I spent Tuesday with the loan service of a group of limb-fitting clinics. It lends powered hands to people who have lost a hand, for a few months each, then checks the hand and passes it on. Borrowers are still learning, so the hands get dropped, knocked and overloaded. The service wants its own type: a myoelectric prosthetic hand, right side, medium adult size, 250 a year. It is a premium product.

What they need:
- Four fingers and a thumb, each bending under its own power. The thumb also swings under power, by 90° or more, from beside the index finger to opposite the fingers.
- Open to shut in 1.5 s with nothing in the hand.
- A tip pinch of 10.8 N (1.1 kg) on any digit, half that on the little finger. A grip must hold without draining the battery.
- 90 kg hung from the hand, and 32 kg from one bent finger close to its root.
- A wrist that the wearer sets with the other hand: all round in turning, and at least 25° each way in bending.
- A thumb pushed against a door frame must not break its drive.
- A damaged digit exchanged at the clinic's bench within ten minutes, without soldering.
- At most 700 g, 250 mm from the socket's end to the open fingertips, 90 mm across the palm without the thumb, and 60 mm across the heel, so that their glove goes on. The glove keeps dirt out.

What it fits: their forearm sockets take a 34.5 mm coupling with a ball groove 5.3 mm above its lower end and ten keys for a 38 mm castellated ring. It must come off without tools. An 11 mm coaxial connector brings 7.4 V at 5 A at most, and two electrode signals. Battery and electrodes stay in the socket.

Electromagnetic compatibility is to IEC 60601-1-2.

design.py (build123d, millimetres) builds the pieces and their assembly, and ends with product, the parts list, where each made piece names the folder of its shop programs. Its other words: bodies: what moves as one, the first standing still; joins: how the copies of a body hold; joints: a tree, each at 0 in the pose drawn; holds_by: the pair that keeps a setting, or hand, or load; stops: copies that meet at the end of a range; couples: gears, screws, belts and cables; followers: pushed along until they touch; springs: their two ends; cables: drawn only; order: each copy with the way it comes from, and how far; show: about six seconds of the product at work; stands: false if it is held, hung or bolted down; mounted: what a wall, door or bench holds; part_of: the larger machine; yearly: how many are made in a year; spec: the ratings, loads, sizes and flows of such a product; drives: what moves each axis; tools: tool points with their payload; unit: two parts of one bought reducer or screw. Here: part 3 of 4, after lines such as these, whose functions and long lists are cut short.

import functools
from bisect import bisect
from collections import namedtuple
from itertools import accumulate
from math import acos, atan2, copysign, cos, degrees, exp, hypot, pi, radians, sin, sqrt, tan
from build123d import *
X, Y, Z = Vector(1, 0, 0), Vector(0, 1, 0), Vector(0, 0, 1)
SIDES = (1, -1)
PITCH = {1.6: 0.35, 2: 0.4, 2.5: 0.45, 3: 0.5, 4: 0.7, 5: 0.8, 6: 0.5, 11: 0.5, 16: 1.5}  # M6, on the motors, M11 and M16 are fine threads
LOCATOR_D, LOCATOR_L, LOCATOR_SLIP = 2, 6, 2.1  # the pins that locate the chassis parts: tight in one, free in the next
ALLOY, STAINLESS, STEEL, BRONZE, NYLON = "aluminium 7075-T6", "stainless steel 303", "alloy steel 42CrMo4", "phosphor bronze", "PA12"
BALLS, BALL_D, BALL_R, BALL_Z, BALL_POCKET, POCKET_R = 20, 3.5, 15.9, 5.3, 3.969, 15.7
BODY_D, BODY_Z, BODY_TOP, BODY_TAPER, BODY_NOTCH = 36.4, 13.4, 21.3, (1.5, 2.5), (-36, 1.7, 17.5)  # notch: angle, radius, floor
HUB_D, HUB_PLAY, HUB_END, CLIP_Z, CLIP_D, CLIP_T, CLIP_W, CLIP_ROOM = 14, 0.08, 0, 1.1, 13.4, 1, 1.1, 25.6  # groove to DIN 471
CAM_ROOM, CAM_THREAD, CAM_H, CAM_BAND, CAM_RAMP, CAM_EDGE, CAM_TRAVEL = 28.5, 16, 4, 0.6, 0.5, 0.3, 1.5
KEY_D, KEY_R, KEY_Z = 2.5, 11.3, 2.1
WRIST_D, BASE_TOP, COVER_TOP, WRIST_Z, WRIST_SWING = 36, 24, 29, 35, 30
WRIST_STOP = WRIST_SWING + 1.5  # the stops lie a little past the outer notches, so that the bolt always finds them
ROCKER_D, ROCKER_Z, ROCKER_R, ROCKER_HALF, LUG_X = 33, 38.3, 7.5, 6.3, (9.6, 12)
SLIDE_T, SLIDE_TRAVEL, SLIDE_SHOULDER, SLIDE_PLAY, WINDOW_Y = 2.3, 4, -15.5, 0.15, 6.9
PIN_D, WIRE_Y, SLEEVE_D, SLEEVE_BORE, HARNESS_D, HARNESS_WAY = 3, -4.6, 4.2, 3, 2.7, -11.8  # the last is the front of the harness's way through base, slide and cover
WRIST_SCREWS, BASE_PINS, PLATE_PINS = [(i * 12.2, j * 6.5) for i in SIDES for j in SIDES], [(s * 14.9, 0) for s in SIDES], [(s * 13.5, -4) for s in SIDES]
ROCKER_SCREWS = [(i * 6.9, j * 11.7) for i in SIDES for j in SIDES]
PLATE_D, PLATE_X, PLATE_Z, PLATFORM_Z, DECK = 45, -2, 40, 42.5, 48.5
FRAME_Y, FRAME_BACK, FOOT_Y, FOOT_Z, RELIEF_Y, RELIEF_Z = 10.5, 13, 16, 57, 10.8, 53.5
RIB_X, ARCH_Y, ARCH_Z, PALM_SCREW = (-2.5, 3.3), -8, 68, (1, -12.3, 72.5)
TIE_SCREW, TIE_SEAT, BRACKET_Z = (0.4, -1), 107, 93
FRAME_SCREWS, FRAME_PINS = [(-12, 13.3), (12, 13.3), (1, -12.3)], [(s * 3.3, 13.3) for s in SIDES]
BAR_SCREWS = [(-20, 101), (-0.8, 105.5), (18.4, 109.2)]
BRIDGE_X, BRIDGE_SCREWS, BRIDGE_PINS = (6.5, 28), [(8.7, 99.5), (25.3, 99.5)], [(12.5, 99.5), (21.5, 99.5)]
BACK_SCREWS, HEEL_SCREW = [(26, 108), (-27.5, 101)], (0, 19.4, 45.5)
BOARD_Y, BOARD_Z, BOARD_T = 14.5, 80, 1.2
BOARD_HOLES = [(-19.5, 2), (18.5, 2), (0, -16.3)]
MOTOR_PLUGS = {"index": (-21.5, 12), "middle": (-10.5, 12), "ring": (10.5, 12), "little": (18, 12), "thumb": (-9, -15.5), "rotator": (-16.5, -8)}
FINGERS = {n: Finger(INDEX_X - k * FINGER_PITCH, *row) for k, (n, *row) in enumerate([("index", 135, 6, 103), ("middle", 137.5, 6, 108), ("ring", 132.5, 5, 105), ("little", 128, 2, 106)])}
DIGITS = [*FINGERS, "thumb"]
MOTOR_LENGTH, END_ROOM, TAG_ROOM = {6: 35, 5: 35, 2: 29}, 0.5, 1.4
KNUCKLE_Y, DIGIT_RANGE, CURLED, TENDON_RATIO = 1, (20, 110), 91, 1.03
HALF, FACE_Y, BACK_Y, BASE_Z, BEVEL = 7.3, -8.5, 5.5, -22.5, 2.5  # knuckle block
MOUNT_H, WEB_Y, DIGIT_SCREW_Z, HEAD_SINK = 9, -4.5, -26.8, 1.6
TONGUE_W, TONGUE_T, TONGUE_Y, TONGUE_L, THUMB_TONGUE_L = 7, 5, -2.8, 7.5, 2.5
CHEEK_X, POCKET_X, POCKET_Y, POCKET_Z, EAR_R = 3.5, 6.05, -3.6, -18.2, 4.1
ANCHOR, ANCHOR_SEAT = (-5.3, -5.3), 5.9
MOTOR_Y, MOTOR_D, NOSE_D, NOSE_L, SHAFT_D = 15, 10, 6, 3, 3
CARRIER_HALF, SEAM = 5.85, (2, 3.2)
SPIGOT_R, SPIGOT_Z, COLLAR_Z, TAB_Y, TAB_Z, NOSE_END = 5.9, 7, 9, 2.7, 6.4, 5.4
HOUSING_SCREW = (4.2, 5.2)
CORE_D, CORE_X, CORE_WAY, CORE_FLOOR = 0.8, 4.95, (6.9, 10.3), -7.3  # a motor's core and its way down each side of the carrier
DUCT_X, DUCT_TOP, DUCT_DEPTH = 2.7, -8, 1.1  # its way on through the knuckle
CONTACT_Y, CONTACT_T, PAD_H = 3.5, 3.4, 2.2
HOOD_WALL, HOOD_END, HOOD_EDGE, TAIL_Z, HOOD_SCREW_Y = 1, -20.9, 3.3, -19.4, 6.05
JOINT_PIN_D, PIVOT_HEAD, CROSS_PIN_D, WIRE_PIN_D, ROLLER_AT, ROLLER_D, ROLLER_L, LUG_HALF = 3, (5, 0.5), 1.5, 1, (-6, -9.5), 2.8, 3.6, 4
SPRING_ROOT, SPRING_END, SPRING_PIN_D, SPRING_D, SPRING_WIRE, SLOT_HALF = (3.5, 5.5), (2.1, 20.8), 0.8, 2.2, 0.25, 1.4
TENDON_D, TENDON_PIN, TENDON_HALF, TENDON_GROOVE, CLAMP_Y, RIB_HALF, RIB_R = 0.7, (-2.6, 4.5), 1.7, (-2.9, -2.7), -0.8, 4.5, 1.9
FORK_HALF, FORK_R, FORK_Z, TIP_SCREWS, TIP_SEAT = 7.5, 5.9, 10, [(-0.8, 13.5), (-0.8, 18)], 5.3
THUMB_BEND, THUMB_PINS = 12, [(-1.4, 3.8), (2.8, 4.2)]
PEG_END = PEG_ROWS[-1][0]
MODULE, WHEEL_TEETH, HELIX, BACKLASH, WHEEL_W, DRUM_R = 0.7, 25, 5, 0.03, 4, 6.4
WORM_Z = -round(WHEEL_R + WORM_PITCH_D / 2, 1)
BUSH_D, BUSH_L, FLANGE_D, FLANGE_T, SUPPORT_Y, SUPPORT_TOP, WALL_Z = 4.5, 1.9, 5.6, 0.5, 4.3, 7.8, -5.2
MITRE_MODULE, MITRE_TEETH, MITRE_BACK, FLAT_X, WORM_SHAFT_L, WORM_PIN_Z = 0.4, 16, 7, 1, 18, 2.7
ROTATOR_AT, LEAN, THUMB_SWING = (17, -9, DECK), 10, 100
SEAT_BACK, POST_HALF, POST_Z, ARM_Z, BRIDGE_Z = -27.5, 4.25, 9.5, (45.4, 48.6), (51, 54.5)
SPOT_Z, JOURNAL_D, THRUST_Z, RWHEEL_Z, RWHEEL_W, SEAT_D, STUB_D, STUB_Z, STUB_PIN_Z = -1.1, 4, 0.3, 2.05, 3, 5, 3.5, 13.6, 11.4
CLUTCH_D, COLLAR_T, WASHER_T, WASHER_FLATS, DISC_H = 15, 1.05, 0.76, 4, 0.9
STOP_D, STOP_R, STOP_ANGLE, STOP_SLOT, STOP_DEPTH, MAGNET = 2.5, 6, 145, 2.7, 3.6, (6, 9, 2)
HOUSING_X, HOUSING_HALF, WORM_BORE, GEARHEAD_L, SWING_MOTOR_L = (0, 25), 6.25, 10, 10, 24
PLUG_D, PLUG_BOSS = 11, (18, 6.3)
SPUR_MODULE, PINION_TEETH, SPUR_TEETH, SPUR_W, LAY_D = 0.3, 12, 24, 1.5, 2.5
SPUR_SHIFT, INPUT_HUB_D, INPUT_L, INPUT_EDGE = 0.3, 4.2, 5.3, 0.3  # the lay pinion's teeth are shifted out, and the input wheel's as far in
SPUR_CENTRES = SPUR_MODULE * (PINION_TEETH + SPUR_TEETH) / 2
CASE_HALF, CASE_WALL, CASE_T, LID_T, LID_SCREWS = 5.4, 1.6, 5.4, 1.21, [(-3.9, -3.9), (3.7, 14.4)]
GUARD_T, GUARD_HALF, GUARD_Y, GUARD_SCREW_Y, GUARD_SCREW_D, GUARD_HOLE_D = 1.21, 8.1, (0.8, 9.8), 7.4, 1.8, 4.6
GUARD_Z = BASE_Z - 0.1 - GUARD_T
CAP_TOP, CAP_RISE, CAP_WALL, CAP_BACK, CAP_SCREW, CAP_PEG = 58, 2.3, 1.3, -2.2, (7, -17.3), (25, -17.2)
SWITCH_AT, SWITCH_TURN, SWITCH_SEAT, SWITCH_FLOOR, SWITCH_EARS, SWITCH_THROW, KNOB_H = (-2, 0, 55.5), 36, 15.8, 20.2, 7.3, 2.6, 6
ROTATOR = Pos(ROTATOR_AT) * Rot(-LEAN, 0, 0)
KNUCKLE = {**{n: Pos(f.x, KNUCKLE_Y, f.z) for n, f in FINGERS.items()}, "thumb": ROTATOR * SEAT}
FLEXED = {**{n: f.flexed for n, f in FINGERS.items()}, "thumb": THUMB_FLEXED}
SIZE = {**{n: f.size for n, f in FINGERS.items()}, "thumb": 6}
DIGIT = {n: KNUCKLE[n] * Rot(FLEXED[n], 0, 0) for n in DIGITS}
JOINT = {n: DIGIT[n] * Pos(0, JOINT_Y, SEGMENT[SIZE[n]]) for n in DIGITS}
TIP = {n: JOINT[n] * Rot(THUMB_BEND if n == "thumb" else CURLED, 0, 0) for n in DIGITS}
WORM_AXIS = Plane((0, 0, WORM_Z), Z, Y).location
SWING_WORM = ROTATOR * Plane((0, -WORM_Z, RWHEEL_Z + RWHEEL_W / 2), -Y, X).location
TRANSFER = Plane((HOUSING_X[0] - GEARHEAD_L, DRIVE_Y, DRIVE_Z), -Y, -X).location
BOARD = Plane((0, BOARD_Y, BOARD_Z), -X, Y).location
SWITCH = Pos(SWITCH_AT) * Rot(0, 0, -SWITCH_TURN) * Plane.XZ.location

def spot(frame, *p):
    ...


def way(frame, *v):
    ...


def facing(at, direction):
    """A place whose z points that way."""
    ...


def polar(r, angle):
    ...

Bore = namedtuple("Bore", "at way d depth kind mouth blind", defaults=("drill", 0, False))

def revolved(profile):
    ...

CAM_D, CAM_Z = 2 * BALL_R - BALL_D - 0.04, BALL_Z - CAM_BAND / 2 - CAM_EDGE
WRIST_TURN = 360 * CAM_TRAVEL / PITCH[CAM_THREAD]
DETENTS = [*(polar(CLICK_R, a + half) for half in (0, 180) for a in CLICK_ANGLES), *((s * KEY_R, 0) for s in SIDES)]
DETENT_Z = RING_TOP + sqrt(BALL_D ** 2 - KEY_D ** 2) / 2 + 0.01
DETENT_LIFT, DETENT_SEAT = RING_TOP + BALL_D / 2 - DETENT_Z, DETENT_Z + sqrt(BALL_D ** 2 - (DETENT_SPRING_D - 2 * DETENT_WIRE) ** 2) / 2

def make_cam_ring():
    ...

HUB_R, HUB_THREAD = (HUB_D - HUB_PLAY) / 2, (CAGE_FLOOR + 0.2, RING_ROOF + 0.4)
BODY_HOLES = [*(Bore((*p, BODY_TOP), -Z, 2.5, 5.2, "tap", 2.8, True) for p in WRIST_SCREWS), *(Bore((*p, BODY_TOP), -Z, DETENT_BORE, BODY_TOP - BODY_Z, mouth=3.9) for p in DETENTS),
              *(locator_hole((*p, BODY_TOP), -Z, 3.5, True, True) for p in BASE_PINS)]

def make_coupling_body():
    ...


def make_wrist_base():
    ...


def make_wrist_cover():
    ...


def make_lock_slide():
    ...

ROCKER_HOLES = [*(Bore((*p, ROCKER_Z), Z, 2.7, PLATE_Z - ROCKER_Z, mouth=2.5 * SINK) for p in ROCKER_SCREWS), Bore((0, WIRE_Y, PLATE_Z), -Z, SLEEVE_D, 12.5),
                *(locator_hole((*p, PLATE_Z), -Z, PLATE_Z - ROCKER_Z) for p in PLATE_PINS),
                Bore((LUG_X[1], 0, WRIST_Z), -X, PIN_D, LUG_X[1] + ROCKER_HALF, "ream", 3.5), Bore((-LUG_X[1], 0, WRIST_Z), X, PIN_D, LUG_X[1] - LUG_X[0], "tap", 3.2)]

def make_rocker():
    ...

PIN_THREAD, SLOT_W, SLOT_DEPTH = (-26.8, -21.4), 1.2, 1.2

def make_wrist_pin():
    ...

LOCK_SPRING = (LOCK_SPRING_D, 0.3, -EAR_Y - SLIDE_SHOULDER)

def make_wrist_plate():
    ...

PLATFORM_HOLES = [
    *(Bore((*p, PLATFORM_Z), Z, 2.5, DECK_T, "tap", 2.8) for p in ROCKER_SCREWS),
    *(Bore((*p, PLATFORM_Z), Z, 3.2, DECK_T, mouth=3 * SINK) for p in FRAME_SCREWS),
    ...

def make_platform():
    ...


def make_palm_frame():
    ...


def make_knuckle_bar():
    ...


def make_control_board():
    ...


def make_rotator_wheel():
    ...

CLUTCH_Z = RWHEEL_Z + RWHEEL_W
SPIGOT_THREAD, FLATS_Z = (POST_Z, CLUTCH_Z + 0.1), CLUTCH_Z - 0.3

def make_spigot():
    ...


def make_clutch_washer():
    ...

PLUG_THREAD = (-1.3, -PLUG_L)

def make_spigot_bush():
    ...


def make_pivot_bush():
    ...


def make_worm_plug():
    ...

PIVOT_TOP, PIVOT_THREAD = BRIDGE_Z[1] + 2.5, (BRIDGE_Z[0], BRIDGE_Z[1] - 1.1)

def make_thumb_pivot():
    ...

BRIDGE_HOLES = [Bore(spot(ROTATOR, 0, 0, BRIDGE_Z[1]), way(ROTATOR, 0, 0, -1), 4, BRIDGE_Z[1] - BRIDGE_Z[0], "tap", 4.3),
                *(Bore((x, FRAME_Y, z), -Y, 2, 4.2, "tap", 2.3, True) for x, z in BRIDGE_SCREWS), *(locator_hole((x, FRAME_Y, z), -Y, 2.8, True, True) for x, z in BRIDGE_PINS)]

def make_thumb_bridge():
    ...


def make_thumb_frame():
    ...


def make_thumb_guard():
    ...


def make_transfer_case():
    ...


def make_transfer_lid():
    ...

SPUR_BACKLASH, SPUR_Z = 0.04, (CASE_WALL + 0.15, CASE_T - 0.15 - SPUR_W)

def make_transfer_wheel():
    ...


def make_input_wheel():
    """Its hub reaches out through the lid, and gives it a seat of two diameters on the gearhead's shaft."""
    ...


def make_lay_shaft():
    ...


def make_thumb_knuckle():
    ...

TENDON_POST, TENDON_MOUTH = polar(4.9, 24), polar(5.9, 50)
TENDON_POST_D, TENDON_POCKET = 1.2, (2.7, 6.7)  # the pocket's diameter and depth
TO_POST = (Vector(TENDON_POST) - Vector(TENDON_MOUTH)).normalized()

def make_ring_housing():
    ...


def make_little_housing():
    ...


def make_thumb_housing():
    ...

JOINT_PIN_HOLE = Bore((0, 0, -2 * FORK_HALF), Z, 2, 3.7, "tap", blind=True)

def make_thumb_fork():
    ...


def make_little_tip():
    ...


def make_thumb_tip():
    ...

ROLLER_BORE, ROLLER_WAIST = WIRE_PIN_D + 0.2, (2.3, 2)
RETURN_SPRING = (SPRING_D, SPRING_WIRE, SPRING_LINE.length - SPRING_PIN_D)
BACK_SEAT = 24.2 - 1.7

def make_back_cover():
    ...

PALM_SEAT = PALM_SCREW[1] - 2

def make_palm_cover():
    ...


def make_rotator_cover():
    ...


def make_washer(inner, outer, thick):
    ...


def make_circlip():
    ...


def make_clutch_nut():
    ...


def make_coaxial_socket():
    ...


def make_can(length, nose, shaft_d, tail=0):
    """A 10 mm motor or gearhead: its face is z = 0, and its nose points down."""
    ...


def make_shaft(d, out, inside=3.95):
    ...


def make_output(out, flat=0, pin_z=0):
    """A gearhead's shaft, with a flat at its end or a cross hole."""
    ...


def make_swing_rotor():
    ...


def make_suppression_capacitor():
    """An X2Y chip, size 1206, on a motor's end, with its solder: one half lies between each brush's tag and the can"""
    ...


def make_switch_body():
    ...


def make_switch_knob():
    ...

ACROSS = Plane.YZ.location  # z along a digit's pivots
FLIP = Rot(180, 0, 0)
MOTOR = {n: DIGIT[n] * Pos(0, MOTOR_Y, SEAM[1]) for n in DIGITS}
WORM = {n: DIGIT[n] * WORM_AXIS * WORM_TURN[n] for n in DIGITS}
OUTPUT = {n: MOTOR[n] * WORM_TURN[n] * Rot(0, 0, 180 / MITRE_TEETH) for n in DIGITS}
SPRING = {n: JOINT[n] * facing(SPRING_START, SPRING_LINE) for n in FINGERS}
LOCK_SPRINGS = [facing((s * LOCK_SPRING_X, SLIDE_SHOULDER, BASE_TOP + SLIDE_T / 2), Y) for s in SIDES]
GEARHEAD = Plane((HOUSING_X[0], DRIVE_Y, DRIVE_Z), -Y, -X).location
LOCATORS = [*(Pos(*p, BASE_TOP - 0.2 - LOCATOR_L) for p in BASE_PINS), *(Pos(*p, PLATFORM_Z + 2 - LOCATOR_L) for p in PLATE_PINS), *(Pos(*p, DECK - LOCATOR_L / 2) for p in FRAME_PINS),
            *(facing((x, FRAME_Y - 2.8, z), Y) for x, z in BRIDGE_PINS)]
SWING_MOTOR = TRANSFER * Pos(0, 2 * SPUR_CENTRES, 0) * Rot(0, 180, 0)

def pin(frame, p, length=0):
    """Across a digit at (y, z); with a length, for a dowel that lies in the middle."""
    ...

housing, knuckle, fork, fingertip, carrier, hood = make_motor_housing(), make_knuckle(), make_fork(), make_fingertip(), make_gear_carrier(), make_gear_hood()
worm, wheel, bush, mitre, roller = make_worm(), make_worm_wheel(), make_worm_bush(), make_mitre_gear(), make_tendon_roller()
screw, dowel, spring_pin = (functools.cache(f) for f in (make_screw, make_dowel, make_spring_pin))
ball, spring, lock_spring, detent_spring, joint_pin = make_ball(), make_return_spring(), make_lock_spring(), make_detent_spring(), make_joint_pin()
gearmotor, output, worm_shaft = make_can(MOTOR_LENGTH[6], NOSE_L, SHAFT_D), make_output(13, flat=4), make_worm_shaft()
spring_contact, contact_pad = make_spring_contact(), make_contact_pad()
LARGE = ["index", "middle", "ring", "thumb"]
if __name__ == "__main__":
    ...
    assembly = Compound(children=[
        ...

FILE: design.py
        Pos() * make_cam_ring(),  # Cam ring-1
        *[Pos(s * KEY_R, 0, KEY_Z) * dowel(KEY_D, 10) for s in SIDES],  # Cam key
        Pos() * make_coupling_body(),  # Coupling body-1
        *[Pos(*p, DETENT_Z) * ball for p in DETENTS],  # Detent ball
        *[Pos(*p, DETENT_SEAT) * detent_spring for p in DETENTS],  # Detent spring
        *[p * spring_pin(LOCATOR_D, LOCATOR_L) for p in LOCATORS],  # Locating pin
        Pos(0, 0, CLIP_Z) * make_circlip(),  # Circlip-1
        Pos() * make_coaxial_socket(),  # Coaxial socket-1
        Pos() * make_wrist_base(),  # Wrist base-1
        Pos() * make_lock_slide(),  # Lock slide-1
        *[p * lock_spring for p in LOCK_SPRINGS],  # Lock spring
        Pos() * make_wrist_cover(),  # Wrist cover-1
        *[Pos(*p, COVER_TOP) * screw("button", 2.5, 12) for p in WRIST_SCREWS],  # Wrist screw
        Pos() * make_rocker(),  # Rocker-1
        facing((LUG_X[1], 0, WRIST_Z), X) * make_wrist_pin(),  # Wrist pin-1
        *[Pos(*p, ROCKER_Z) * FLIP * screw("sunk", 2.5, 8) for p in ROCKER_SCREWS],  # Rocker screw
        Pos(PLATE_X, 0, 0) * make_wrist_plate(),  # Wrist plate-1
        Pos() * make_platform(),  # Platform-1
        Pos(0, WIRE_Y, DECK) * revolved([(SLEEVE_BORE / 2, -18), (SLEEVE_D / 2, -18), (SLEEVE_D / 2, 0), (2.5, 0), (2.5, 0.8), (SLEEVE_BORE / 2, 0.8)]),  # Cable sleeve-1
        Pos() * make_palm_frame(),  # Palm frame-1
        *[Pos(*p, PLATFORM_Z) * FLIP * screw("sunk", 3, 12) for p in FRAME_SCREWS],  # Frame screw
        Pos() * make_knuckle_bar(),  # Knuckle bar-1
        *[facing((x, FRAME_BACK, z), Y) * screw("sunk", 2.5, 8) for x, z in BAR_SCREWS],  # Bar screw
        Pos(*TIE_SCREW, TIE_SEAT) * screw("cap", 3, 12),  # Tie screw-1
        Pos() * make_thumb_bridge(),  # Thumb bridge-1
        *[facing((x, FRAME_BACK, z), Y) * screw("sunk", 2, 6) for x, z in BRIDGE_SCREWS],  # Bridge screw
        BOARD * make_control_board(),  # Control board-1
        *[BOARD * Pos(*p, BOARD_T) * screw("pan", 2, 4, "cross") for p in BOARD_HOLES],  # Board screw
        GEARHEAD * make_can(GEARHEAD_L, NOSE_L, SHAFT_D, CASE_WALL),  # Gearhead-1
        SWING_WORM * Pos(0, 0, -ROTATOR_AT[0]) * FLIP * make_output(24, pin_z=ROTATOR_AT[0] + WORM_PIN_Z),  # Gearhead output-1
        TRANSFER * FLIP * make_shaft(LAY_D, SPUR_Z[1] + INPUT_L + 0.2, 5.95),  # Gearhead input-1
        SWING_MOTOR * make_can(SWING_MOTOR_L, CASE_WALL - 0.1, 1.5),  # Rotator motor-1
        SWING_MOTOR * Rot(0, 0, 90) * make_swing_rotor(),  # Rotator rotor-1
        SWING_MOTOR * Pos(0, 0, SWING_MOTOR_L) * make_suppression_capacitor(),  # Suppression capacitor-1
        TRANSFER * make_transfer_case(),  # Transfer case-1
        TRANSFER * Pos(0, 0, CASE_T) * make_transfer_lid(),  # Transfer lid-1
        *[TRANSFER * Pos(*p, CASE_T + LID_T) * screw("pan", 1.6, 4, "cross") for p in LID_SCREWS],  # Small screw
        KNUCKLE["thumb"] * Pos(0, GUARD_SCREW_Y, GUARD_Z + GUARD_T) * screw("pan", 1.6, 4, "cross"),  # Small screw-3
        TRANSFER * Pos(0, SPUR_CENTRES, 0) * make_lay_shaft(),  # Lay shaft-1
        TRANSFER * Pos(0, SPUR_CENTRES, SPUR_Z[0]) * Rot(0, 0, 180 / SPUR_TEETH) * make_transfer_wheel(),  # Transfer wheel-1
        TRANSFER * Pos(0, 0, SPUR_Z[1]) * Rot(0, 0, 180 / SPUR_TEETH) * make_input_wheel(),  # Input wheel-1
        SWING_WORM * Pos(0, 0, SUPPORT_Y) * FLIP * make_worm_plug(),  # Worm plug-1
        ROTATOR * Pos(0, 0, SPOT_Z) * make_spigot_bush(),  # Spigot bush-1
        ROTATOR * make_spigot(),  # Spigot-1
        ROTATOR * Pos(0, 0, RWHEEL_Z + RWHEEL_W / 2) * Rot(0, 0, 90) * make_rotator_wheel(),  # Rotator wheel-1
        ROTATOR * Pos(0, 0, CLUTCH_Z) * make_clutch_washer(),  # Clutch washer-1
        ROTATOR * Pos(0, 0, CLUTCH_Z + WASHER_T) * make_washer(5.2, CLUTCH_D, DISC_H),  # Disc spring-1
        ROTATOR * Pos(0, 0, CLUTCH_Z + WASHER_T + DISC_H) * make_clutch_nut(),  # Clutch nut-1
        ROTATOR * make_thumb_frame(),  # Thumb frame-1
        pin(ROTATOR, (0, STUB_PIN_Z), 8) * spring_pin(CROSS_PIN_D, 8),  # Spigot pin-1
        ROTATOR * Pos(0, 0, ARM_Z[1]) * make_pivot_bush(),  # Pivot bush-1
        ROTATOR * Pos(0, 0, ARM_Z[1]) * make_washer(*MAGNET),  # Ring magnet-1
        ROTATOR * Pos(*polar(STOP_R, STOP_ANGLE), ARM_Z[1] - STOP_DEPTH) * spring_pin(STOP_D, 8),  # Stop pin-1
        ROTATOR * make_thumb_pivot(),  # Thumb pivot-1
        KNUCKLE["thumb"] * make_thumb_guard(),  # Thumb guard-1
        *[KNUCKLE[n] * knuckle for n in FINGERS],  # Knuckle
        KNUCKLE["thumb"] * make_thumb_knuckle(),  # Thumb knuckle-1
        *[KNUCKLE[n] * facing((0, FACE_Y + HEAD_SINK, DIGIT_SCREW_Z), -Y) * screw("button", 3, 6, "star") for n in FINGERS],  # Digit screw
        KNUCKLE["thumb"] * Pos(0, TONGUE_Y, SEAT_BACK) * FLIP * screw("button", 3, 6, "star"),  # Digit screw-5
        *[KNUCKLE[n] * ACROSS * wheel for n in DIGITS],  # Worm wheel
        *[KNUCKLE[n] * Pos(ANCHOR_SEAT, *ANCHOR) * ACROSS * screw("pan", 2, 12, "star") for n in DIGITS],  # Anchor screw
        *[pin(KNUCKLE[n], (0, 0), 12) * dowel(SHAFT_D, 12) for n in DIGITS],  # Spindle
        *[DIGIT[n] * carrier for n in DIGITS],  # Gear carrier
        *[DIGIT[n] * WORM_AXIS * turn * Pos(0, 0, -SUPPORT_Y) * bush for turn in (Rot(), FLIP) for n in DIGITS],  # Worm bush
        *[DIGIT[n] * Pos(0, MOTOR_Y, WALL_Z) * FLIP * bush for n in DIGITS],  # Worm bush
        SWING_WORM * Pos(0, 0, -SUPPORT_Y) * bush,  # Worm bush-16
        *[p * worm for p in (*WORM.values(), SWING_WORM)],  # Worm
        *[pin(p, (0, WORM_PIN_Z), 6) * spring_pin(WIRE_PIN_D, 6) for p in (*WORM.values(), SWING_WORM)],  # Drive pin
        *[WORM[n] * worm_shaft for n in DIGITS],  # Worm shaft
        *[WORM[n] * Pos(0, 0, MOTOR_Y) * mitre for n in DIGITS],  # Mitre gear
        *[OUTPUT[n] * Pos(0, 0, WORM_Z - SEAM[1]) * FLIP * mitre for n in DIGITS],  # Mitre gear
        *[KNUCKLE[n] * spring_contact for n in DIGITS],  # Spring contact
        *[KNUCKLE[n] * contact_pad for n in DIGITS],  # Contact pad
        *[MOTOR[n] * gearmotor for n in LARGE],  # Gearmotor
        *[OUTPUT[n] * output for n in LARGE],  # Gearmotor shaft
        MOTOR["little"] * make_can(MOTOR_LENGTH[2], NOSE_L, SHAFT_D),  # Short gearmotor-1
        OUTPUT["little"] * output,  # Short gearmotor shaft-1
        *[DIGIT[n] * hood for n in DIGITS],  # Gear hood
        *[DIGIT[n] * Pos(0, HOOD_SCREW_Y, HOOD_END) * FLIP * screw("sunk", 2, 5) for n in DIGITS],  # Hood screw
        *[DIGIT[n] * housing for n in ("index", "middle")],  # Motor housing
        DIGIT["ring"] * make_ring_housing(),  # Ring housing-1
        DIGIT["little"] * make_little_housing(),  # Little housing-1
        DIGIT["thumb"] * make_thumb_housing(),  # Thumb housing-1
        *[DIGIT[n] * Pos(s * HOUSING_SCREW[0], HOUSING_SCREW[1], TAB_Z) * screw("cap", 2, 8) for s in SIDES for n in DIGITS],  # Housing screw
        *[TIP[n] * fork for n in FINGERS],  # Fork
        TIP["thumb"] * make_thumb_fork(),  # Thumb fork-1
        *[TIP[n] * Pos(FORK_HALF, 0, 0) * ACROSS * joint_pin for n in DIGITS],  # Joint pin
        *[TIP[n] * Pos(-FORK_HALF, 0, 0) * ACROSS * FLIP * screw("wafer", 2, 3, "star") for n in DIGITS],  # Joint screw
        *[pin(TIP[n], p, 14) * spring_pin(CROSS_PIN_D, 14) for n in DIGITS for p in (THUMB_PINS if n == "thumb" else [TENDON_PIN])],  # Cross pin
        *[pin(frames[n], p, 6) * spring_pin(SPRING_PIN_D, 6) for frames, p in ((JOINT, SPRING_ROOT), (TIP, SPRING_END)) for n in FINGERS],  # Short pin
        *[pin(JOINT[n], ROLLER_AT, 2 * LUG_HALF) * spring_pin(WIRE_PIN_D, 2 * LUG_HALF) for n in FINGERS],  # Roller pin
        *[pin(KNUCKLE[n], TENDON_POST, WHEEL_W) * spring_pin(TENDON_POST_D, WHEEL_W) for n in FINGERS],  # Tendon post
        *[TIP[n] * Pos(0, CLAMP_Y, PEG_END) * screw("pan", 1.6, 4, "cross") for n in FINGERS],  # Tendon screw
        *[pin(JOINT[n], ROLLER_AT) * roller for n in FINGERS],  # Tendon roller
        *[SPRING[n] * spring for n in FINGERS],  # Return spring
        TIP["index"] * fingertip,  # Index tip-1
        *[TIP[n] * fingertip for n in ("middle", "ring")],  # Fingertip
        TIP["little"] * make_little_tip(),  # Little tip-1
        TIP["thumb"] * make_thumb_tip(),  # Thumb tip-1
        *[TIP[n] * Pos(TIP_SEAT, *p) * ACROSS * screw("flush", 2, 8, "cross") for p in TIP_SCREWS for n in DIGITS],  # Tip screw
        Pos() * make_rotator_cover(),  # Rotator cover-1
        Pos(*CAP_SCREW, PLATFORM_Z + 2.5) * FLIP * screw("cap", 2, 8),  # Cap screw-1
        Pos() * make_back_cover(),  # Back cover-1
        *[facing((x, BACK_SEAT, z), Y) * screw("button", 2.5, 16, "star") for x, z in BACK_SCREWS],  # Back screw
        facing(Vector(HEEL_SCREW) + Y * 1.1, Y) * screw("button", 2.5, 6, "star"),  # Heel screw-1
        Pos() * make_palm_cover(),  # Palm cover-1
        facing((PALM_SCREW[0], PALM_SEAT, PALM_SCREW[2]), -Y) * screw("button", 3, 6, "star"),  # Palm screw-1
        SWITCH * Pos(0, 0, SWITCH_SEAT) * make_switch_body(),  # Switch-1
        SWITCH * Pos(SWITCH_THROW / 2, 0, SWITCH_SEAT) * make_switch_knob(),  # Switch knob-1
        *[SWITCH * Pos(s * SWITCH_EARS, 0, SWITCH_SEAT - 0.5) * FLIP * screw("pan", 1.6, 4, "cross") for s in SIDES],  # Switch screw
    ])

# ---------------------------------------------------------------- product

NUMBER = {n: k + 1 for k, n in enumerate(DIGITS)}
OWN = {"index": ("Knuckle-1", "Motor housing-1", "Fork-1", "Index tip-1", "Gearmotor-1", "Gearmotor shaft-1"),
       "middle": ("Knuckle-2", "Motor housing-2", "Fork-2", "Fingertip-1", "Gearmotor-2", "Gearmotor shaft-2"),
       "ring": ("Knuckle-3", "Ring housing-1", "Fork-3", "Fingertip-2", "Gearmotor-3", "Gearmotor shaft-3"),
       "little": ("Knuckle-4", "Little housing-1", "Fork-4", "Little tip-1", "Short gearmotor-1", "Short gearmotor shaft-1"),
       "thumb": ("Thumb knuckle-1", "Thumb housing-1", "Thumb fork-1", "Thumb tip-1", "Gearmotor-4", "Gearmotor shaft-4")}
# From each finger's contact pad to its plug, past the back cover's bosses
LEAD_WAYS = {"index": [(-2.5, 9.5, -21.4), (-7, 14, -23), (-7.2, 15.6, -30)], "middle": [(0, 11, -23.6), (0.8, 14.6, -26), (1.5, 15.5, -34)],
             "ring": [(0, 11, -23.6), (0, 14.6, -26), (0, 15.5, -31)], "little": [(2.5, 9.5, -21.2), (8, 14, -22), (11, 15.6, -27)]}


def copies(name, count):
    return [f"{name}-{k + 1}" for k in range(count)]


def put(what, direction=None, travel=20, **more):
    return {"put": [what] if isinstance(what, str) else what, **({"from": direction, "travel": travel} if direction else {}), **more}


def hinge(name, on, moves, frame, axis=Z, **more):
    return {"name": name, "type": "hinge", "on": on, "moves": moves, "at": frame.position, "axis": way(frame, axis), **more}


def run(body, frame, *points):
    return [[body, spot(frame, *p)] for p in points]


def into_plug(place, side):
    """A twin lead's last stretch, flat over the board. The plugs snap in from above."""
    x, y = place
    return run("palm", BOARD, *((x, y + side * out, BOARD_T + 1) for out in (4.2, 2.3, 0)))

def digit(n):
    """One digit's share of the bodies, joins, joints, couples, drives, cables and order of assembly."""
    k, thumb, little = NUMBER[n], n == "thumb", n == "little"
    knuckle, housing, fork, tip, motor, output = OWN[n]
    one, second, third = (lambda name, step=5, i=i: f"{name}-{k + i * step}" for i in range(3))
    base, d, t = "thumb frame" if thumb else "palm", DIGIT[n], TIP[n]
    x, y, z = (way(d, v) for v in (X, Y, Z))
    bushes, pins = [one("Worm bush"), second("Worm bush"), third("Worm bush")], [one("Cross pin"), second("Cross pin", 1) if thumb else second("Short pin", 4)]
    end = [fork, tip, one("Joint pin"), one("Joint screw"), one("Tip screw"), second("Tip screw"), *pins, *[one("Tendon screw"), one("Return spring")] * (not thumb)]
    finger, post = ([], []) if thumb else ([one("Roller pin"), one("Short pin"), one("Tendon roller")], [one("Tendon post")])
    share = {
        "fixed": [knuckle, one("Digit screw"), one("Worm wheel"), one("Anchor screw"), one("Spindle"), one("Spring contact"), one("Contact pad"), *post],
        "bodies": {n: [one("Gear carrier"), *bushes, motor, one("Gear hood"), one("Hood screw"), housing, one("Housing screw"), second("Housing screw"), *finger, *end * thumb],
                   f"{n} worm": [one("Worm"), one("Worm shaft"), one("Drive pin"), one("Mitre gear")], f"{n} motor": [output, second("Mitre gear")], **({} if thumb else {f"{n} tip": end})},
        "joins": [[a, b, "press"] for a, b in [*((bush, one("Gear carrier")) for bush in bushes), (one("Drive pin"), one("Worm")), (one("Drive pin"), one("Worm shaft")), (one("Spindle"), knuckle),
                                               *((p, fork) for p in [one("Joint pin"), *pins]), *((p, housing) for p in finger[:2]), *((p, one("Worm wheel")) for p in post)]]
        # Thread locker on the motor; retaining compound keeps the mitre gears on their flats, and the contacts are bonded in their seats
        + [[a, b, "glue"] for a, b in ((motor, one("Gear carrier")), (one("Worm shaft"), one("Mitre gear")), (output, second("Mitre gear")),
                                       (one("Spring contact"), knuckle), (one("Contact pad"), "Thumb frame-1" if thumb else "Knuckle bar-1"))],
        "joints": [hinge(n, base, n, d, X, range=[a - FLEXED[n] for a in DIGIT_RANGE]), hinge(f"{n} worm", n, f"{n} worm", d * WORM_AXIS), hinge(f"{n} motor", n, f"{n} motor", MOTOR[n])],
        "stops": [{"joint": n, "at": a - FLEXED[n], "between": [piece, knuckle]} for a, piece in zip(DIGIT_RANGE, (one("Gear carrier"), housing))],
        "couples": [{"follows": f"{n} worm", "drive": n, "ratio": WHEEL_TEETH, "between": [one("Worm"), one("Worm wheel")]},
                    {"follows": f"{n} motor", "drive": f"{n} worm", "ratio": 1, "between": [second("Mitre gear"), one("Mitre gear")]}],
        # The motor has 3.33 mN m/A and 5 ohm, the short one 2.87 and 8. Running free, at 0.05 A, they get the battery's whole 7.4 V: 20,400 and 23,200 rpm, or 76 and 87 deg/s.
        # Worm, flanges and mitres run in PTFE grease. Gripping, the bridge holds 0.9 A: 3 mN m x 1600 x 0.73 (planetary) x 0.92 (mitres) x 0.3 (worm) = 0.97 N m.
        # The pulsed grip takes 1.24 A, for 1.33 N m; the short motor 0.55 and 0.76 A, for 0.51 and 0.7 N m. The worm then holds without current.
        "drives": [{"joint": n, "by": [motor, output], "rated": 0.25 if little else 0.5, "peak": 0.7 if little else 1.3, "speed": 85 if little else 75}],
        "springs": [], "cables": []}
    tags, side, duct, low = SEAM[1] + MOTOR_LENGTH[SIZE[n]], CORE_X + 0.5, (DUCT_X + POCKET_X) / 2, POCKET_Z - DUCT_DEPTH / 2
    for s in SIDES:  # a core from each of the motor's tags to the spring contacts; it wraps 3 mm from the spindle, and 5 mm of slack lie beside it
        share["cables"].append({"d": CORE_D, "finish": "red rubber" if s > 0 else "black rubber", "through": [
            *run(n, d, (s * 2.6, 11.95, tags + 0.45), (s * 2.6, 10.4, tags + 0.45), (s * 2.6, 9.85, tags - 1.5), (s * 2.6, 9.85, 20), (s * 2.6, 9.7, 9), (s * 3.4, 9.1, 6.9), (s * side, 9.1, 4.4),
                 (s * side, 8.8, 1), (s * side, 8.4, -3.4), (s * side, 5.6, -5.4), (s * side, 2, -4.3), *((s * side, *polar(3.05, a)) for a in (270, 225, 180))),
            *run(base, KNUCKLE[n], (s * side, -1.2, -3.3), (s * side, -3.05, -8.2), (s * side, -3.6, -9.6), (s * (duct + 0.3), -4.2, -11.5), (s * duct, -4.2, -16.5), (s * duct, -2.5, low), (s * duct, 1.5, low),
                 (s * (DUCT_X + 0.6), CONTACT_Y, low))]})
    if thumb:  # its lead runs back into the corner of the palm frame's rib and plate, which the seat faces at mid swing; 3 mm of slack bow out there
        lead = run(base, KNUCKLE[n], (0, CONTACT_Y, BASE_Z - PAD_H), (0, CONTACT_Y, SEAT_BACK), (0, CONTACT_Y, SEAT_BACK - 1.7))
        lead += run("palm", Pos(), (4.6, 9.5, 77), (4.6, 9.5, 72.5), (6.2, 9.2, 69.3), (11, 9, 67), (18, 9, 66), (19.7, 9.4, 60), (18.4, 14.2, 58.4), (15.3, 16.9, 57.6), (11.5, 17, 57.8)) + into_plug(MOTOR_PLUGS[n], -1)
    else:
        lead = run(base, KNUCKLE[n], (0, CONTACT_Y + CONTACT_T / 2, BASE_Z - PAD_H / 2), (0, 7, BASE_Z - 1), *LEAD_WAYS[n]) + into_plug(MOTOR_PLUGS[n], 1)
        share["joints"].append(hinge(f"{n} tip", n, f"{n} tip", t, X, range=[TENDON_RATIO * (a - FLEXED[n]) for a in DIGIT_RANGE]))
        share["couples"].append({"follows": f"{n} tip", "drive": n, "ratio": TENDON_RATIO, "cable": True})  # the mean over the tendon's 9.1 mm stroke
        share["springs"] = [{"copy": one("Return spring"), "from": [n, SPRING[n].position], "to": [f"{n} tip", spot(SPRING[n], 0, 0, RETURN_SPRING[2])]}]
        bight, turn, strand = (TENDON_POST_D + TENDON_D) / 2, (CROSS_PIN_D + TENDON_D) / 2, [floor - TENDON_D / 2 for floor in TENDON_GROOVE]
        for s in SIDES:  # the tendon's two strands: from the wheel's post, over the housing's lip, behind the roller, once round the cross pin, and to the clamp screw
            share["cables"].append({"d": TENDON_D, "finish": "white plastic", "through": [
                *run(base, KNUCKLE[n], (s * 0.37, *tuple(Vector(TENDON_POST) + Vector(TO_POST.Y, -TO_POST.X) * bight * s)[:2]), (s * 0.37, *polar(DRUM_R, 67)), *((s * 0.37, *polar(DRUM_R + TENDON_D / 2, a)) for a in (79, 92))),
                *run(n, d, (s * 0.4, 8, 8.2), (s * 0.4, 8.5, 12)), *run(n, JOINT[n], (s * 0.4, ROLLER_AT[0] + (ROLLER_WAIST[0] + TENDON_D) / 2, ROLLER_AT[1])),
                *run(f"{n} tip", t, *((s * (1.15 - i * 0.19), *tuple(Vector(TENDON_PIN) + Vector(polar(turn, 90 - 70 * i)))[:2]) for i in range(5)),
                     (s * 0.4, -3.5, 7), (s * 0.4, strand[0], FORK_Z), (s * 0.4, strand[1], PEG_END - 1), (s * 0.4, TENDON_GROOVE[1] - 0.2, PEG_END - 0.1), (s * 0.5, CLAMP_Y - 1.6, PEG_END + 0.1))]})
    share["cables"].append({"d": 2 * CORE_D, "finish": "black rubber", "through": lead})
    tx, tz = way(t, X), way(t, Z)
    drive = [put(one("Gear carrier")), put(bushes[0], path=[y * 2.2, z * -12]), put(bushes[1], path=[y * -2.2, z * -12]), put(bushes[2], -z),
             put([motor, output], z, 16), put(second("Mitre gear"), -z), put(one("Worm"), -z), put(one("Mitre gear"), -z), put(one("Worm shaft"), -y), put(one("Drive pin"), way(WORM[n], -X))]
    steps = [put(knuckle), put(one("Spring contact"), way(KNUCKLE[n], Y)), put(one("Worm wheel") if thumb else f"@{n} wheel", way(KNUCKLE[n], Z)), put(one("Anchor screw"), x),
             put(f"@{n} drive", -z, 30), put(one("Spindle"), x), put(one("Gear hood"), -z, 30),
             put(one("Hood screw"), -z), put(housing, z, 45), *(put(which("Housing screw"), path=[z * 11.5, x * 10 * s]) for which, s in zip((one, second), SIDES))]
    steps += [] if thumb else [put(finger[2], -y), put(finger[:2], x)]
    steps += [put(fork, z), put(pins, x)] if thumb else [put(f"@{n} fork", tz), put(one("Return spring"), way(t, Y))]
    steps += [put(one("Joint pin"), x), put(one("Joint screw"), -x), *[put(one("Tendon screw"), tz)] * (not thumb), put(tip, tz), put([one("Tip screw"), second("Tip screw")], tx)]
    aside = [] if thumb else [{"group": f"{n} fork", "steps": [put(fork), put(pins, x)]}, {"group": f"{n} wheel", "steps": [put(one("Worm wheel")), put(post, x)]}]
    share["order"] = [{"group": f"{n} drive", "steps": drive}, *aside, {"group": n, "steps": steps}]
    return share


SHARES = {n: digit(n) for n in DIGITS}


def of_digits(key, names=DIGITS):
    return [item for n in names for item in SHARES[n][key]]


def made(folder, material, finish):
    return {"folder": folder, "material": material, "finish": finish}


def thread(d, start, end, pitch=None):
    return [{"male": True, "d": d, "pitch": pitch or PITCH[d], "from": [0, 0, start], "to": [0, 0, end]}]


def tapped(holes):
    return [{"male": False, "d": h.d, "pitch": PITCH[h.d], "from": Vector(h.at), "to": Vector(h.at) + h.way * h.depth} for h in holes if h.kind == "tap"]


def unit(name, grams, finish="steel", **more):
    return {"bought": name, "finish": finish, "material": "stainless steel 304", "grams": grams, **more}


BLACK, SOFT_BLACK = "#232426 plastic", "#292a2b rubber"
GEARMOTOR, SHORT_GEARMOTOR = (f"coreless DC motor 10 x {MOTOR_LENGTH[size]} mm, {rating}, 7.4 V intermittent, with 64:1 gearhead, all steel, 0.2 N m intermittent" for size, rating in ((6, "4.5 V 1.5 W"), (2, "3.6 V 0.75 W")))
GEARHEAD_NAME, SWING_MOTOR_NAME, SWITCH_NAME = "planetary gearbox 10 mm 16:1, all steel, 0.2 N m intermittent", "coreless DC motor 10 x 24 mm, 6 V 1.5 W, with pinion m0.3 z12", "slide switch SPDT 30 V 0.3 A"
CLICKERS = [f"detent {k + 1}" for k in range(len(DETENTS))]
UP, OUT = way(ROTATOR, Z), way(KNUCKLE["thumb"], Z)

product = {
    "name": "Myoelectric prosthetic hand",
    "yearly": 250,
    "pieces": {
        "Ball cage": made("ball_cage", STEEL, "blackened steel"), "Lock ring": made("lock_ring", "free-cutting steel 11SMnPb30", "blackened steel"),
        "Cam ring": {**made("cam_ring", "bearing steel 100Cr6", "blackened steel"), "threads": tapped([Bore((0, 0, CAM_Z), Z, CAM_THREAD, CAM_H, "tap")])},
        "Coupling body": {**made("coupling_body", ALLOY, "black paint"), "threads": thread(CAM_THREAD, *HUB_THREAD) + tapped(BODY_HOLES)},
        "Wrist base": made("wrist_base", STEEL, "nickel"), "Lock slide": made("lock_slide", STEEL, "nickel"), "Lock spring": made("lock_spring", "stainless steel 304", "stainless steel"),
        "Detent spring": made("detent_spring", "spring steel", "steel"), "Wrist cover": made("wrist_cover", STEEL, "chrome"), "Rocker": {**made("rocker", STEEL, "nickel"), "threads": tapped(ROCKER_HOLES)},
        "Wrist pin": {**made("wrist_pin", STEEL, "nickel"), "threads": thread(PIN_D, *PIN_THREAD)},
        "Wrist plate": made("wrist_plate", ALLOY, "aluminium"), "Platform": {**made("platform", ALLOY, "aluminium"), "threads": tapped(PLATFORM_HOLES)}, "Palm frame": made("palm_frame", ALLOY, "aluminium"),
        "Knuckle bar": made("knuckle_bar", ALLOY, "aluminium"), "Thumb bridge": {**made("thumb_bridge", ALLOY, "aluminium"), "threads": tapped(BRIDGE_HOLES)}, "Control board": made("control_board", "FR4", "green plastic"),
        "Transfer case": made("transfer_case", "brass C360", "brass"), "Transfer lid": made("transfer_lid", "brass C260", "brass"), "Lay shaft": made("lay_shaft", STAINLESS, "stainless steel"),
        "Transfer wheel": made("transfer_wheel", "brass C360", "brass"), "Input wheel": made("input_wheel", "brass C360", "brass"),
        "Worm plug": {**made("worm_plug", BRONZE, "bronze"), "threads": thread(PLUG_D, *PLUG_THREAD)}, "Spigot bush": made("spigot_bush", BRONZE, "bronze"),
        "Spigot": {**made("spigot", STEEL, "nickel"), "threads": thread(SEAT_D, *SPIGOT_THREAD)}, "Rotator wheel": made("rotator_wheel", BRONZE, "bronze"), "Thumb frame": made("thumb_frame", ALLOY, "aluminium"),
        "Pivot bush": made("pivot_bush", "acetal (POM)", "black plastic"), "Thumb pivot": {**made("thumb_pivot", STEEL, "nickel"), "threads": thread(4, *PIVOT_THREAD)}, "Thumb guard": made("thumb_guard", "aluminium 5052-H32", "aluminium"),
        "Knuckle": made("knuckle", ALLOY, "aluminium"), "Thumb knuckle": made("thumb_knuckle", ALLOY, "aluminium"), "Worm wheel": made("worm_wheel", BRONZE, "bronze"),
        "Gear carrier": made("gear_carrier", ALLOY, "aluminium"), "Worm bush": made("worm_bush", BRONZE, "bronze"), "Worm": made("worm", STEEL, "steel"), "Worm shaft": made("worm_shaft", STEEL, "steel"),
        "Gear hood": made("gear_hood", NYLON, BLACK), "Motor housing": made("motor_housing", NYLON, BLACK), "Ring housing": made("ring_housing", NYLON, BLACK),
        "Little housing": made("little_housing", NYLON, BLACK), "Thumb housing": made("thumb_housing", NYLON, BLACK), "Fork": made("fork", NYLON, BLACK), "Thumb fork": made("thumb_fork", NYLON, BLACK),
        "Joint pin": {**made("joint_pin", STEEL, "blackened steel"), "threads": tapped([JOINT_PIN_HOLE])}, "Clutch washer": made("clutch_washer", "spring steel", "blackened steel"),
        "Tendon roller": made("tendon_roller", "acetal (POM)", "white plastic"), "Return spring": made("return_spring", "spring steel", "steel"),
        "Index tip": made("fingertip", "TPU", "#cfc8bc plastic"), "Fingertip": made("fingertip", "TPU", SOFT_BLACK), "Little tip": made("little_tip", "TPU", SOFT_BLACK),
        "Thumb tip": made("thumb_tip", "TPU", SOFT_BLACK), "Rotator cover": made("rotator_cover", NYLON, BLACK), "Back cover": made("back_cover", NYLON, BLACK), "Palm cover": made("palm_cover", NYLON, BLACK),
        "Gearmotor": unit(GEARMOTOR, 16, threads=thread(NOSE_D, 0, -NOSE_L)), "Gearmotor shaft": unit(GEARMOTOR, 1),
        "Short gearmotor": unit(SHORT_GEARMOTOR, 13, threads=thread(NOSE_D, 0, -NOSE_L)), "Short gearmotor shaft": unit(SHORT_GEARMOTOR, 1),
        "Gearhead": unit(GEARHEAD_NAME, 5, threads=thread(NOSE_D, 0, -NOSE_L)), "Gearhead output": unit(GEARHEAD_NAME, 1.5), "Gearhead input": unit(GEARHEAD_NAME, 0.3),
        "Rotator motor": unit(SWING_MOTOR_NAME, 9.8, "blackened steel", threads=thread(NOSE_D, 0, 0.1 - CASE_WALL)), "Rotator rotor": unit(SWING_MOTOR_NAME, 0.2),
        "Suppression capacitor": {"bought": "X2Y suppression capacitor 1206, 2 x 2.2 nF 50 V", "finish": "#b08d57 plastic", "material": "ceramic", "grams": 0.04},
        "Mitre gear": unit("mitre gear m0.4 z16, hardened steel, D-bore 3 x 2.5", 0.6),
        "Ring magnet": {"bought": "ring magnet 9 x 6 x 2, N42, magnetised across its diameter", "finish": "nickel", "material": "NdFeB", "grams": 0.53},
        "Disc spring": unit("disc spring DIN 2093, 15 x 5.2 x 0.7, free height 1.25", 0.85), "Circlip": unit("circlip DIN 471 14 x 1", 0.6, flexible=True),
        "Coaxial socket": {"bought": "coaxial wrist connector, 4 poles, 7.4 V 5 A", "finish": "black plastic", "material": "PBT-GF30", "grams": 4},
        "Cable sleeve": {"bought": "sleeve grommet 4.2 x 3 x 18", "finish": "black rubber", "material": "silicone", "grams": 0.15},
        "Spring contact": {"bought": "spring-loaded connector, 2 poles, 2.54 pitch, 2 A", "finish": "black plastic", "material": "PPS-GF40", "grams": 0.2},
        "Contact pad": {"bought": "target connector for spring-loaded pins, 2 poles, 2.54 pitch, 2 A", "finish": "black plastic", "material": "PPS-GF40", "grams": 0.1},
        "Switch": unit(SWITCH_NAME, 0.8, "black plastic"), "Switch knob": {"bought": SWITCH_NAME, "finish": "black plastic", "material": "PA6", "grams": 0.1},
        "Tip screw": unit("countersunk thread-forming screw for plastics 2 x 8", 0.2, "stainless steel", threads=thread(2, -1.1, -8, -0.7)),
        **{name: unit("pan head thread-forming screw for plastics 1.6 x 4", 0.1, threads=thread(1.6, 0, -4, -0.6)) for name in ("Switch screw", "Tendon screw")},
        "Cap screw": unit("cheese head thread-forming screw for plastics 2 x 8", 0.3, threads=thread(2, 0, -8, -0.7)),
        "Joint screw": unit("ultra-low head screw M2 x 3, hexalobular", 0.1, "blackened steel", threads=thread(2, 0, -3)),
        **{name: unit(f"coiled spring pin ISO 8750 {d} x {length}", round(0.005 * d * d * length, 2), "stainless steel")
           for name, d, length in (("Short pin", SPRING_PIN_D, 6), ("Drive pin", WIRE_PIN_D, 6), ("Roller pin", WIRE_PIN_D, 2 * LUG_HALF),
                                   ("Locating pin", LOCATOR_D, LOCATOR_L), ("Stop pin", STOP_D, 8))},
        **{name: unit(f"coiled spring pin ISO 8750 {d} x {length}, martensitic stainless, hardened", round(0.005 * d * d * length, 2), "stainless steel", material="stainless steel 420")
           for name, d, length in (("Cross pin", CROSS_PIN_D, 14), ("Spigot pin", CROSS_PIN_D, 8), ("Tendon post", TENDON_POST_D, WHEEL_W))},
        # Screws that go into metal have a locking patch, which isn't drawn
        "Wrist screw": {"bought": "ISO7380 M2.5x12", "finish": "nickel"},  # class 10.9
        # The digit, anchor and cover screws have the hexalobular recess on these heads
        **{name: {"bought": size, "finish": "stainless steel"} for name, size in {
            "Ball": "BALL 3.5", "Detent ball": "BALL 3.5", "Rocker screw": "ISO10642 M2.5x8", "Frame screw": "ISO10642 M3x12", "Bar screw": "ISO10642 M2.5x8", "Bridge screw": "ISO10642 M2x6",
            "Board screw": "ISO7045 M2x4", "Small screw": "ISO7045 M1.6x4", "Clutch nut": "ISO4035 M5", "Digit screw": "ISO7380 M3x6", "Anchor screw": "ISO7045 M2x12",
            "Spindle": "ISO2338 3x12", "Cam key": "ISO2338 2.5x10", "Tie screw": "ISO4762 M3x12", "Hood screw": "ISO10642 M2x5", "Housing screw": "ISO4762 M2x8",
            "Back screw": "ISO7380 M2.5x16", "Heel screw": "ISO7380 M2.5x6", "Palm screw": "ISO7380 M3x6"}.items()}},
    "bodies": {
        "coupling": ["Ball cage-1", "Lock ring-1", *copies("Cam key", 2), *copies("Ball", BALLS)],
        "cam": ["Cam ring-1"],
        "wrist": ["Coupling body-1", *copies("Detent spring", len(DETENTS)), *copies("Locating pin", 2), "Circlip-1", "Coaxial socket-1", "Wrist base-1", "Wrist cover-1", *copies("Wrist screw", 4), *copies("Lock spring", 2)],
        **{name: [f"Detent ball-{k + 1}"] for k, name in enumerate(CLICKERS)},
        "lock": ["Lock slide-1"],
        "palm": ["Rocker-1", "Wrist pin-1", *copies("Rocker screw", 4), "Wrist plate-1", "Platform-1", "Cable sleeve-1", "Palm frame-1", *copies("Frame screw", 3), "Knuckle bar-1", *copies("Bar screw", 3), "Tie screw-1",
                 "Thumb bridge-1", *copies("Bridge screw", 2), "Thumb pivot-1", "Control board-1", *copies("Board screw", 3), "Gearhead-1", "Rotator motor-1", "Suppression capacitor-1", "Transfer case-1", "Transfer lid-1",
                 *copies("Small screw", 2), "Worm plug-1", "Worm bush-16", "Spigot bush-1", "Rotator cover-1", "Cap screw-1", "Back cover-1", *copies("Back screw", 2), "Heel screw-1",
                 "Palm cover-1", "Palm screw-1", "Switch-1", *copies("Switch screw", 2), *copies("Locating pin", len(LOCATORS))[2:], *of_digits("fixed", FINGERS)],
        "switch": ["Switch knob-1"],
        "thumb frame": ["Spigot-1", "Rotator wheel-1", "Clutch washer-1", "Disc spring-1", "Clutch nut-1", "Thumb frame-1", "Spigot pin-1", "Pivot bush-1", "Ring magnet-1", "Stop pin-1",
                        "Thumb guard-1", "Small screw-3", *of_digits("fixed", ["thumb"])],
        "rotator worm": ["Worm-6", "Drive pin-6", "Gearhead output-1"], "gearhead input": ["Gearhead input-1", "Input wheel-1"], "lay shaft": ["Lay shaft-1", "Transfer wheel-1"], "rotator rotor": ["Rotator rotor-1"],
        **{body: names for n in DIGITS for body, names in SHARES[n]["bodies"].items()}},
    "joins": [*([a, b, "press"] for a, b in (("Worm bush-16", "Platform-1"), ("Spigot bush-1", "Platform-1"),
                                             ("Drive pin-6", "Worm-6"), ("Drive pin-6", "Gearhead output-1"), ("Stop pin-1", "Thumb frame-1"), ("Spigot pin-1", "Thumb frame-1"), ("Spigot pin-1", "Spigot-1"),
                                             ("Lay shaft-1", "Transfer wheel-1"), ("Pivot bush-1", "Thumb frame-1"), ("Cable sleeve-1", "Platform-1"))),
              *([f"Locating pin-{k + 1}", ("Coupling body-1", "Wrist plate-1", "Platform-1", "Thumb bridge-1")[k // 2], "press"] for k in range(len(LOCATORS))),
              ["Suppression capacitor-1", "Rotator motor-1", "solder"],
              # Bonded seats, and thread locker on all that turns or is set
              *([a, b, "glue"] for a, b in (("Coaxial socket-1", "Coupling body-1"), ("Gearhead-1", "Transfer case-1"), ("Gearhead-1", "Platform-1"), ("Rotator motor-1", "Transfer case-1"),
                                            ("Gearhead input-1", "Input wheel-1"), ("Ring magnet-1", "Thumb frame-1"), ("Worm plug-1", "Platform-1"), ("Cam key-1", "Lock ring-1"), ("Cam key-2", "Lock ring-1"),
                                            ("Clutch nut-1", "Spigot-1"), ("Wrist pin-1", "Rocker-1"), ("Thumb pivot-1", "Thumb bridge-1"))), *of_digits("joins")],
    "joints": [
        hinge("wrist turn", "coupling", "wrist", Pos(), range=[-WRIST_TURN, WRIST_TURN], holds_by=["Detent ball-1", "Lock ring-1"]),
        *({"name": name, "type": "slide", "on": "wrist", "moves": name, "at": [*p, DETENT_Z], "axis": Z, "range": [0, DETENT_LIFT + 0.1]} for name, p in zip(CLICKERS, DETENTS)),
        {"name": "release", "type": "slide", "on": "coupling", "moves": "cam", "at": [0, 0, BALL_Z], "axis": Z, "range": [-CAM_TRAVEL, CAM_TRAVEL]},
        {"name": "wrist lock", "type": "slide", "on": "wrist", "moves": "lock", "at": [0, 0, BASE_TOP], "axis": Y, "range": [0, SLIDE_TRAVEL]},
        hinge("wrist flexion", "wrist", "palm", Pos(0, 0, WRIST_Z), X, range=[-WRIST_STOP, WRIST_STOP], after={"wrist lock": SLIDE_TRAVEL}, holds_by=["Lock slide-1", "Rocker-1"]),
        {"name": "switch", "type": "slide", "on": "palm", "moves": "switch", "at": spot(SWITCH, 0, 0, SWITCH_SEAT), "axis": way(SWITCH, X), "range": [-SWITCH_THROW, 0], "holds_by": ["Switch knob-1", "Switch-1"]},
        hinge("thumb rotation", "palm", "thumb frame", ROTATOR, -Z, range=[0, THUMB_SWING]), hinge("rotator worm", "palm", "rotator worm", SWING_WORM),
        *(hinge(name, "palm", name, TRANSFER * Pos(0, k * SPUR_CENTRES, 0), -Z) for k, name in enumerate(("gearhead input", "lay shaft", "rotator rotor"))), *of_digits("joints")],
    "stops": [{"joint": "wrist lock", "at": 0, "between": ["Lock slide-1", "Rocker-1"]}, {"joint": "wrist lock", "at": SLIDE_TRAVEL, "between": ["Lock slide-1", "Wrist cover-1"]},
              *({"joint": "release", "at": s * CAM_TRAVEL, "between": ["Cam ring-1", stop]} for s, stop in zip(SIDES, ("Lock ring-1", "Ball cage-1"))),
              *({"joint": "wrist flexion", "at": s * WRIST_STOP, "between": ["Rocker-1", "Wrist base-1"]} for s in SIDES),
              *({"joint": "switch", "at": at, "between": ["Switch knob-1", "Switch-1"]} for at in (-SWITCH_THROW, 0)),
              *({"joint": "thumb rotation", "at": at, "between": ["Stop pin-1", "Thumb bridge-1"]} for at in (0, THUMB_SWING)), *of_digits("stops")],
    "followers": [{"joint": name, "between": [f"Detent ball-{k + 1}", "Lock ring-1"], "toward": -1} for k, name in enumerate(CLICKERS)],
    "couples": [{"follows": "release", "drive": "wrist turn", "ratio": -PITCH[CAM_THREAD] / 360, "between": ["Cam ring-1", "Coupling body-1"]},
                {"follows": "rotator worm", "drive": "thumb rotation", "ratio": -WHEEL_TEETH, "between": ["Worm-6", "Rotator wheel-1"]},
                {"follows": "gearhead input", "drive": "rotator worm", "ratio": 16, "between": ["Gearhead input-1", "Gearhead output-1"], "unit": True},
                {"follows": "lay shaft", "drive": "gearhead input", "ratio": -SPUR_TEETH / PINION_TEETH, "between": ["Lay shaft-1", "Input wheel-1"]},
                {"follows": "rotator rotor", "drive": "lay shaft", "ratio": -SPUR_TEETH / PINION_TEETH, "between": ["Rotator rotor-1", "Transfer wheel-1"]}, *of_digits("couples")],
    # The rotator's motor has 4.4 mN m/A and 8.6 ohm: 56 deg/s running free; at 0.5 A, x 1600 x 0.9 (spurs) x 0.81 (planetary) x 0.3 (worm) = 0.77 N m, and pulsed at 0.69 A, 1.06 N m
    "drives": [{"joint": "thumb rotation", "by": ["Rotator motor-1", "Rotator rotor-1"], "rated": 0.5, "peak": 1.05, "speed": 50}, *of_digits("drives")],
    "tools": [{"on": OWN[n][3], "at": spot(TIP[n], 0, -7, 35), "payload_kg": 0.55 if n == "little" else 1.1} for n in DIGITS],  # the 10.8 N tip pinch
    "springs": [*({"copy": f"Lock spring-{k + 1}", "from": ["lock", p.position], "to": ["wrist", spot(p, 0, 0, LOCK_SPRING[2])]} for k, p in enumerate(LOCK_SPRINGS)),
                *({"copy": f"Detent spring-{k + 1}", "from": [CLICKERS[k], [*p, DETENT_SEAT]], "to": ["wrist", [*p, BODY_TOP]]} for k, p in enumerate(DETENTS)), *of_digits("springs")],
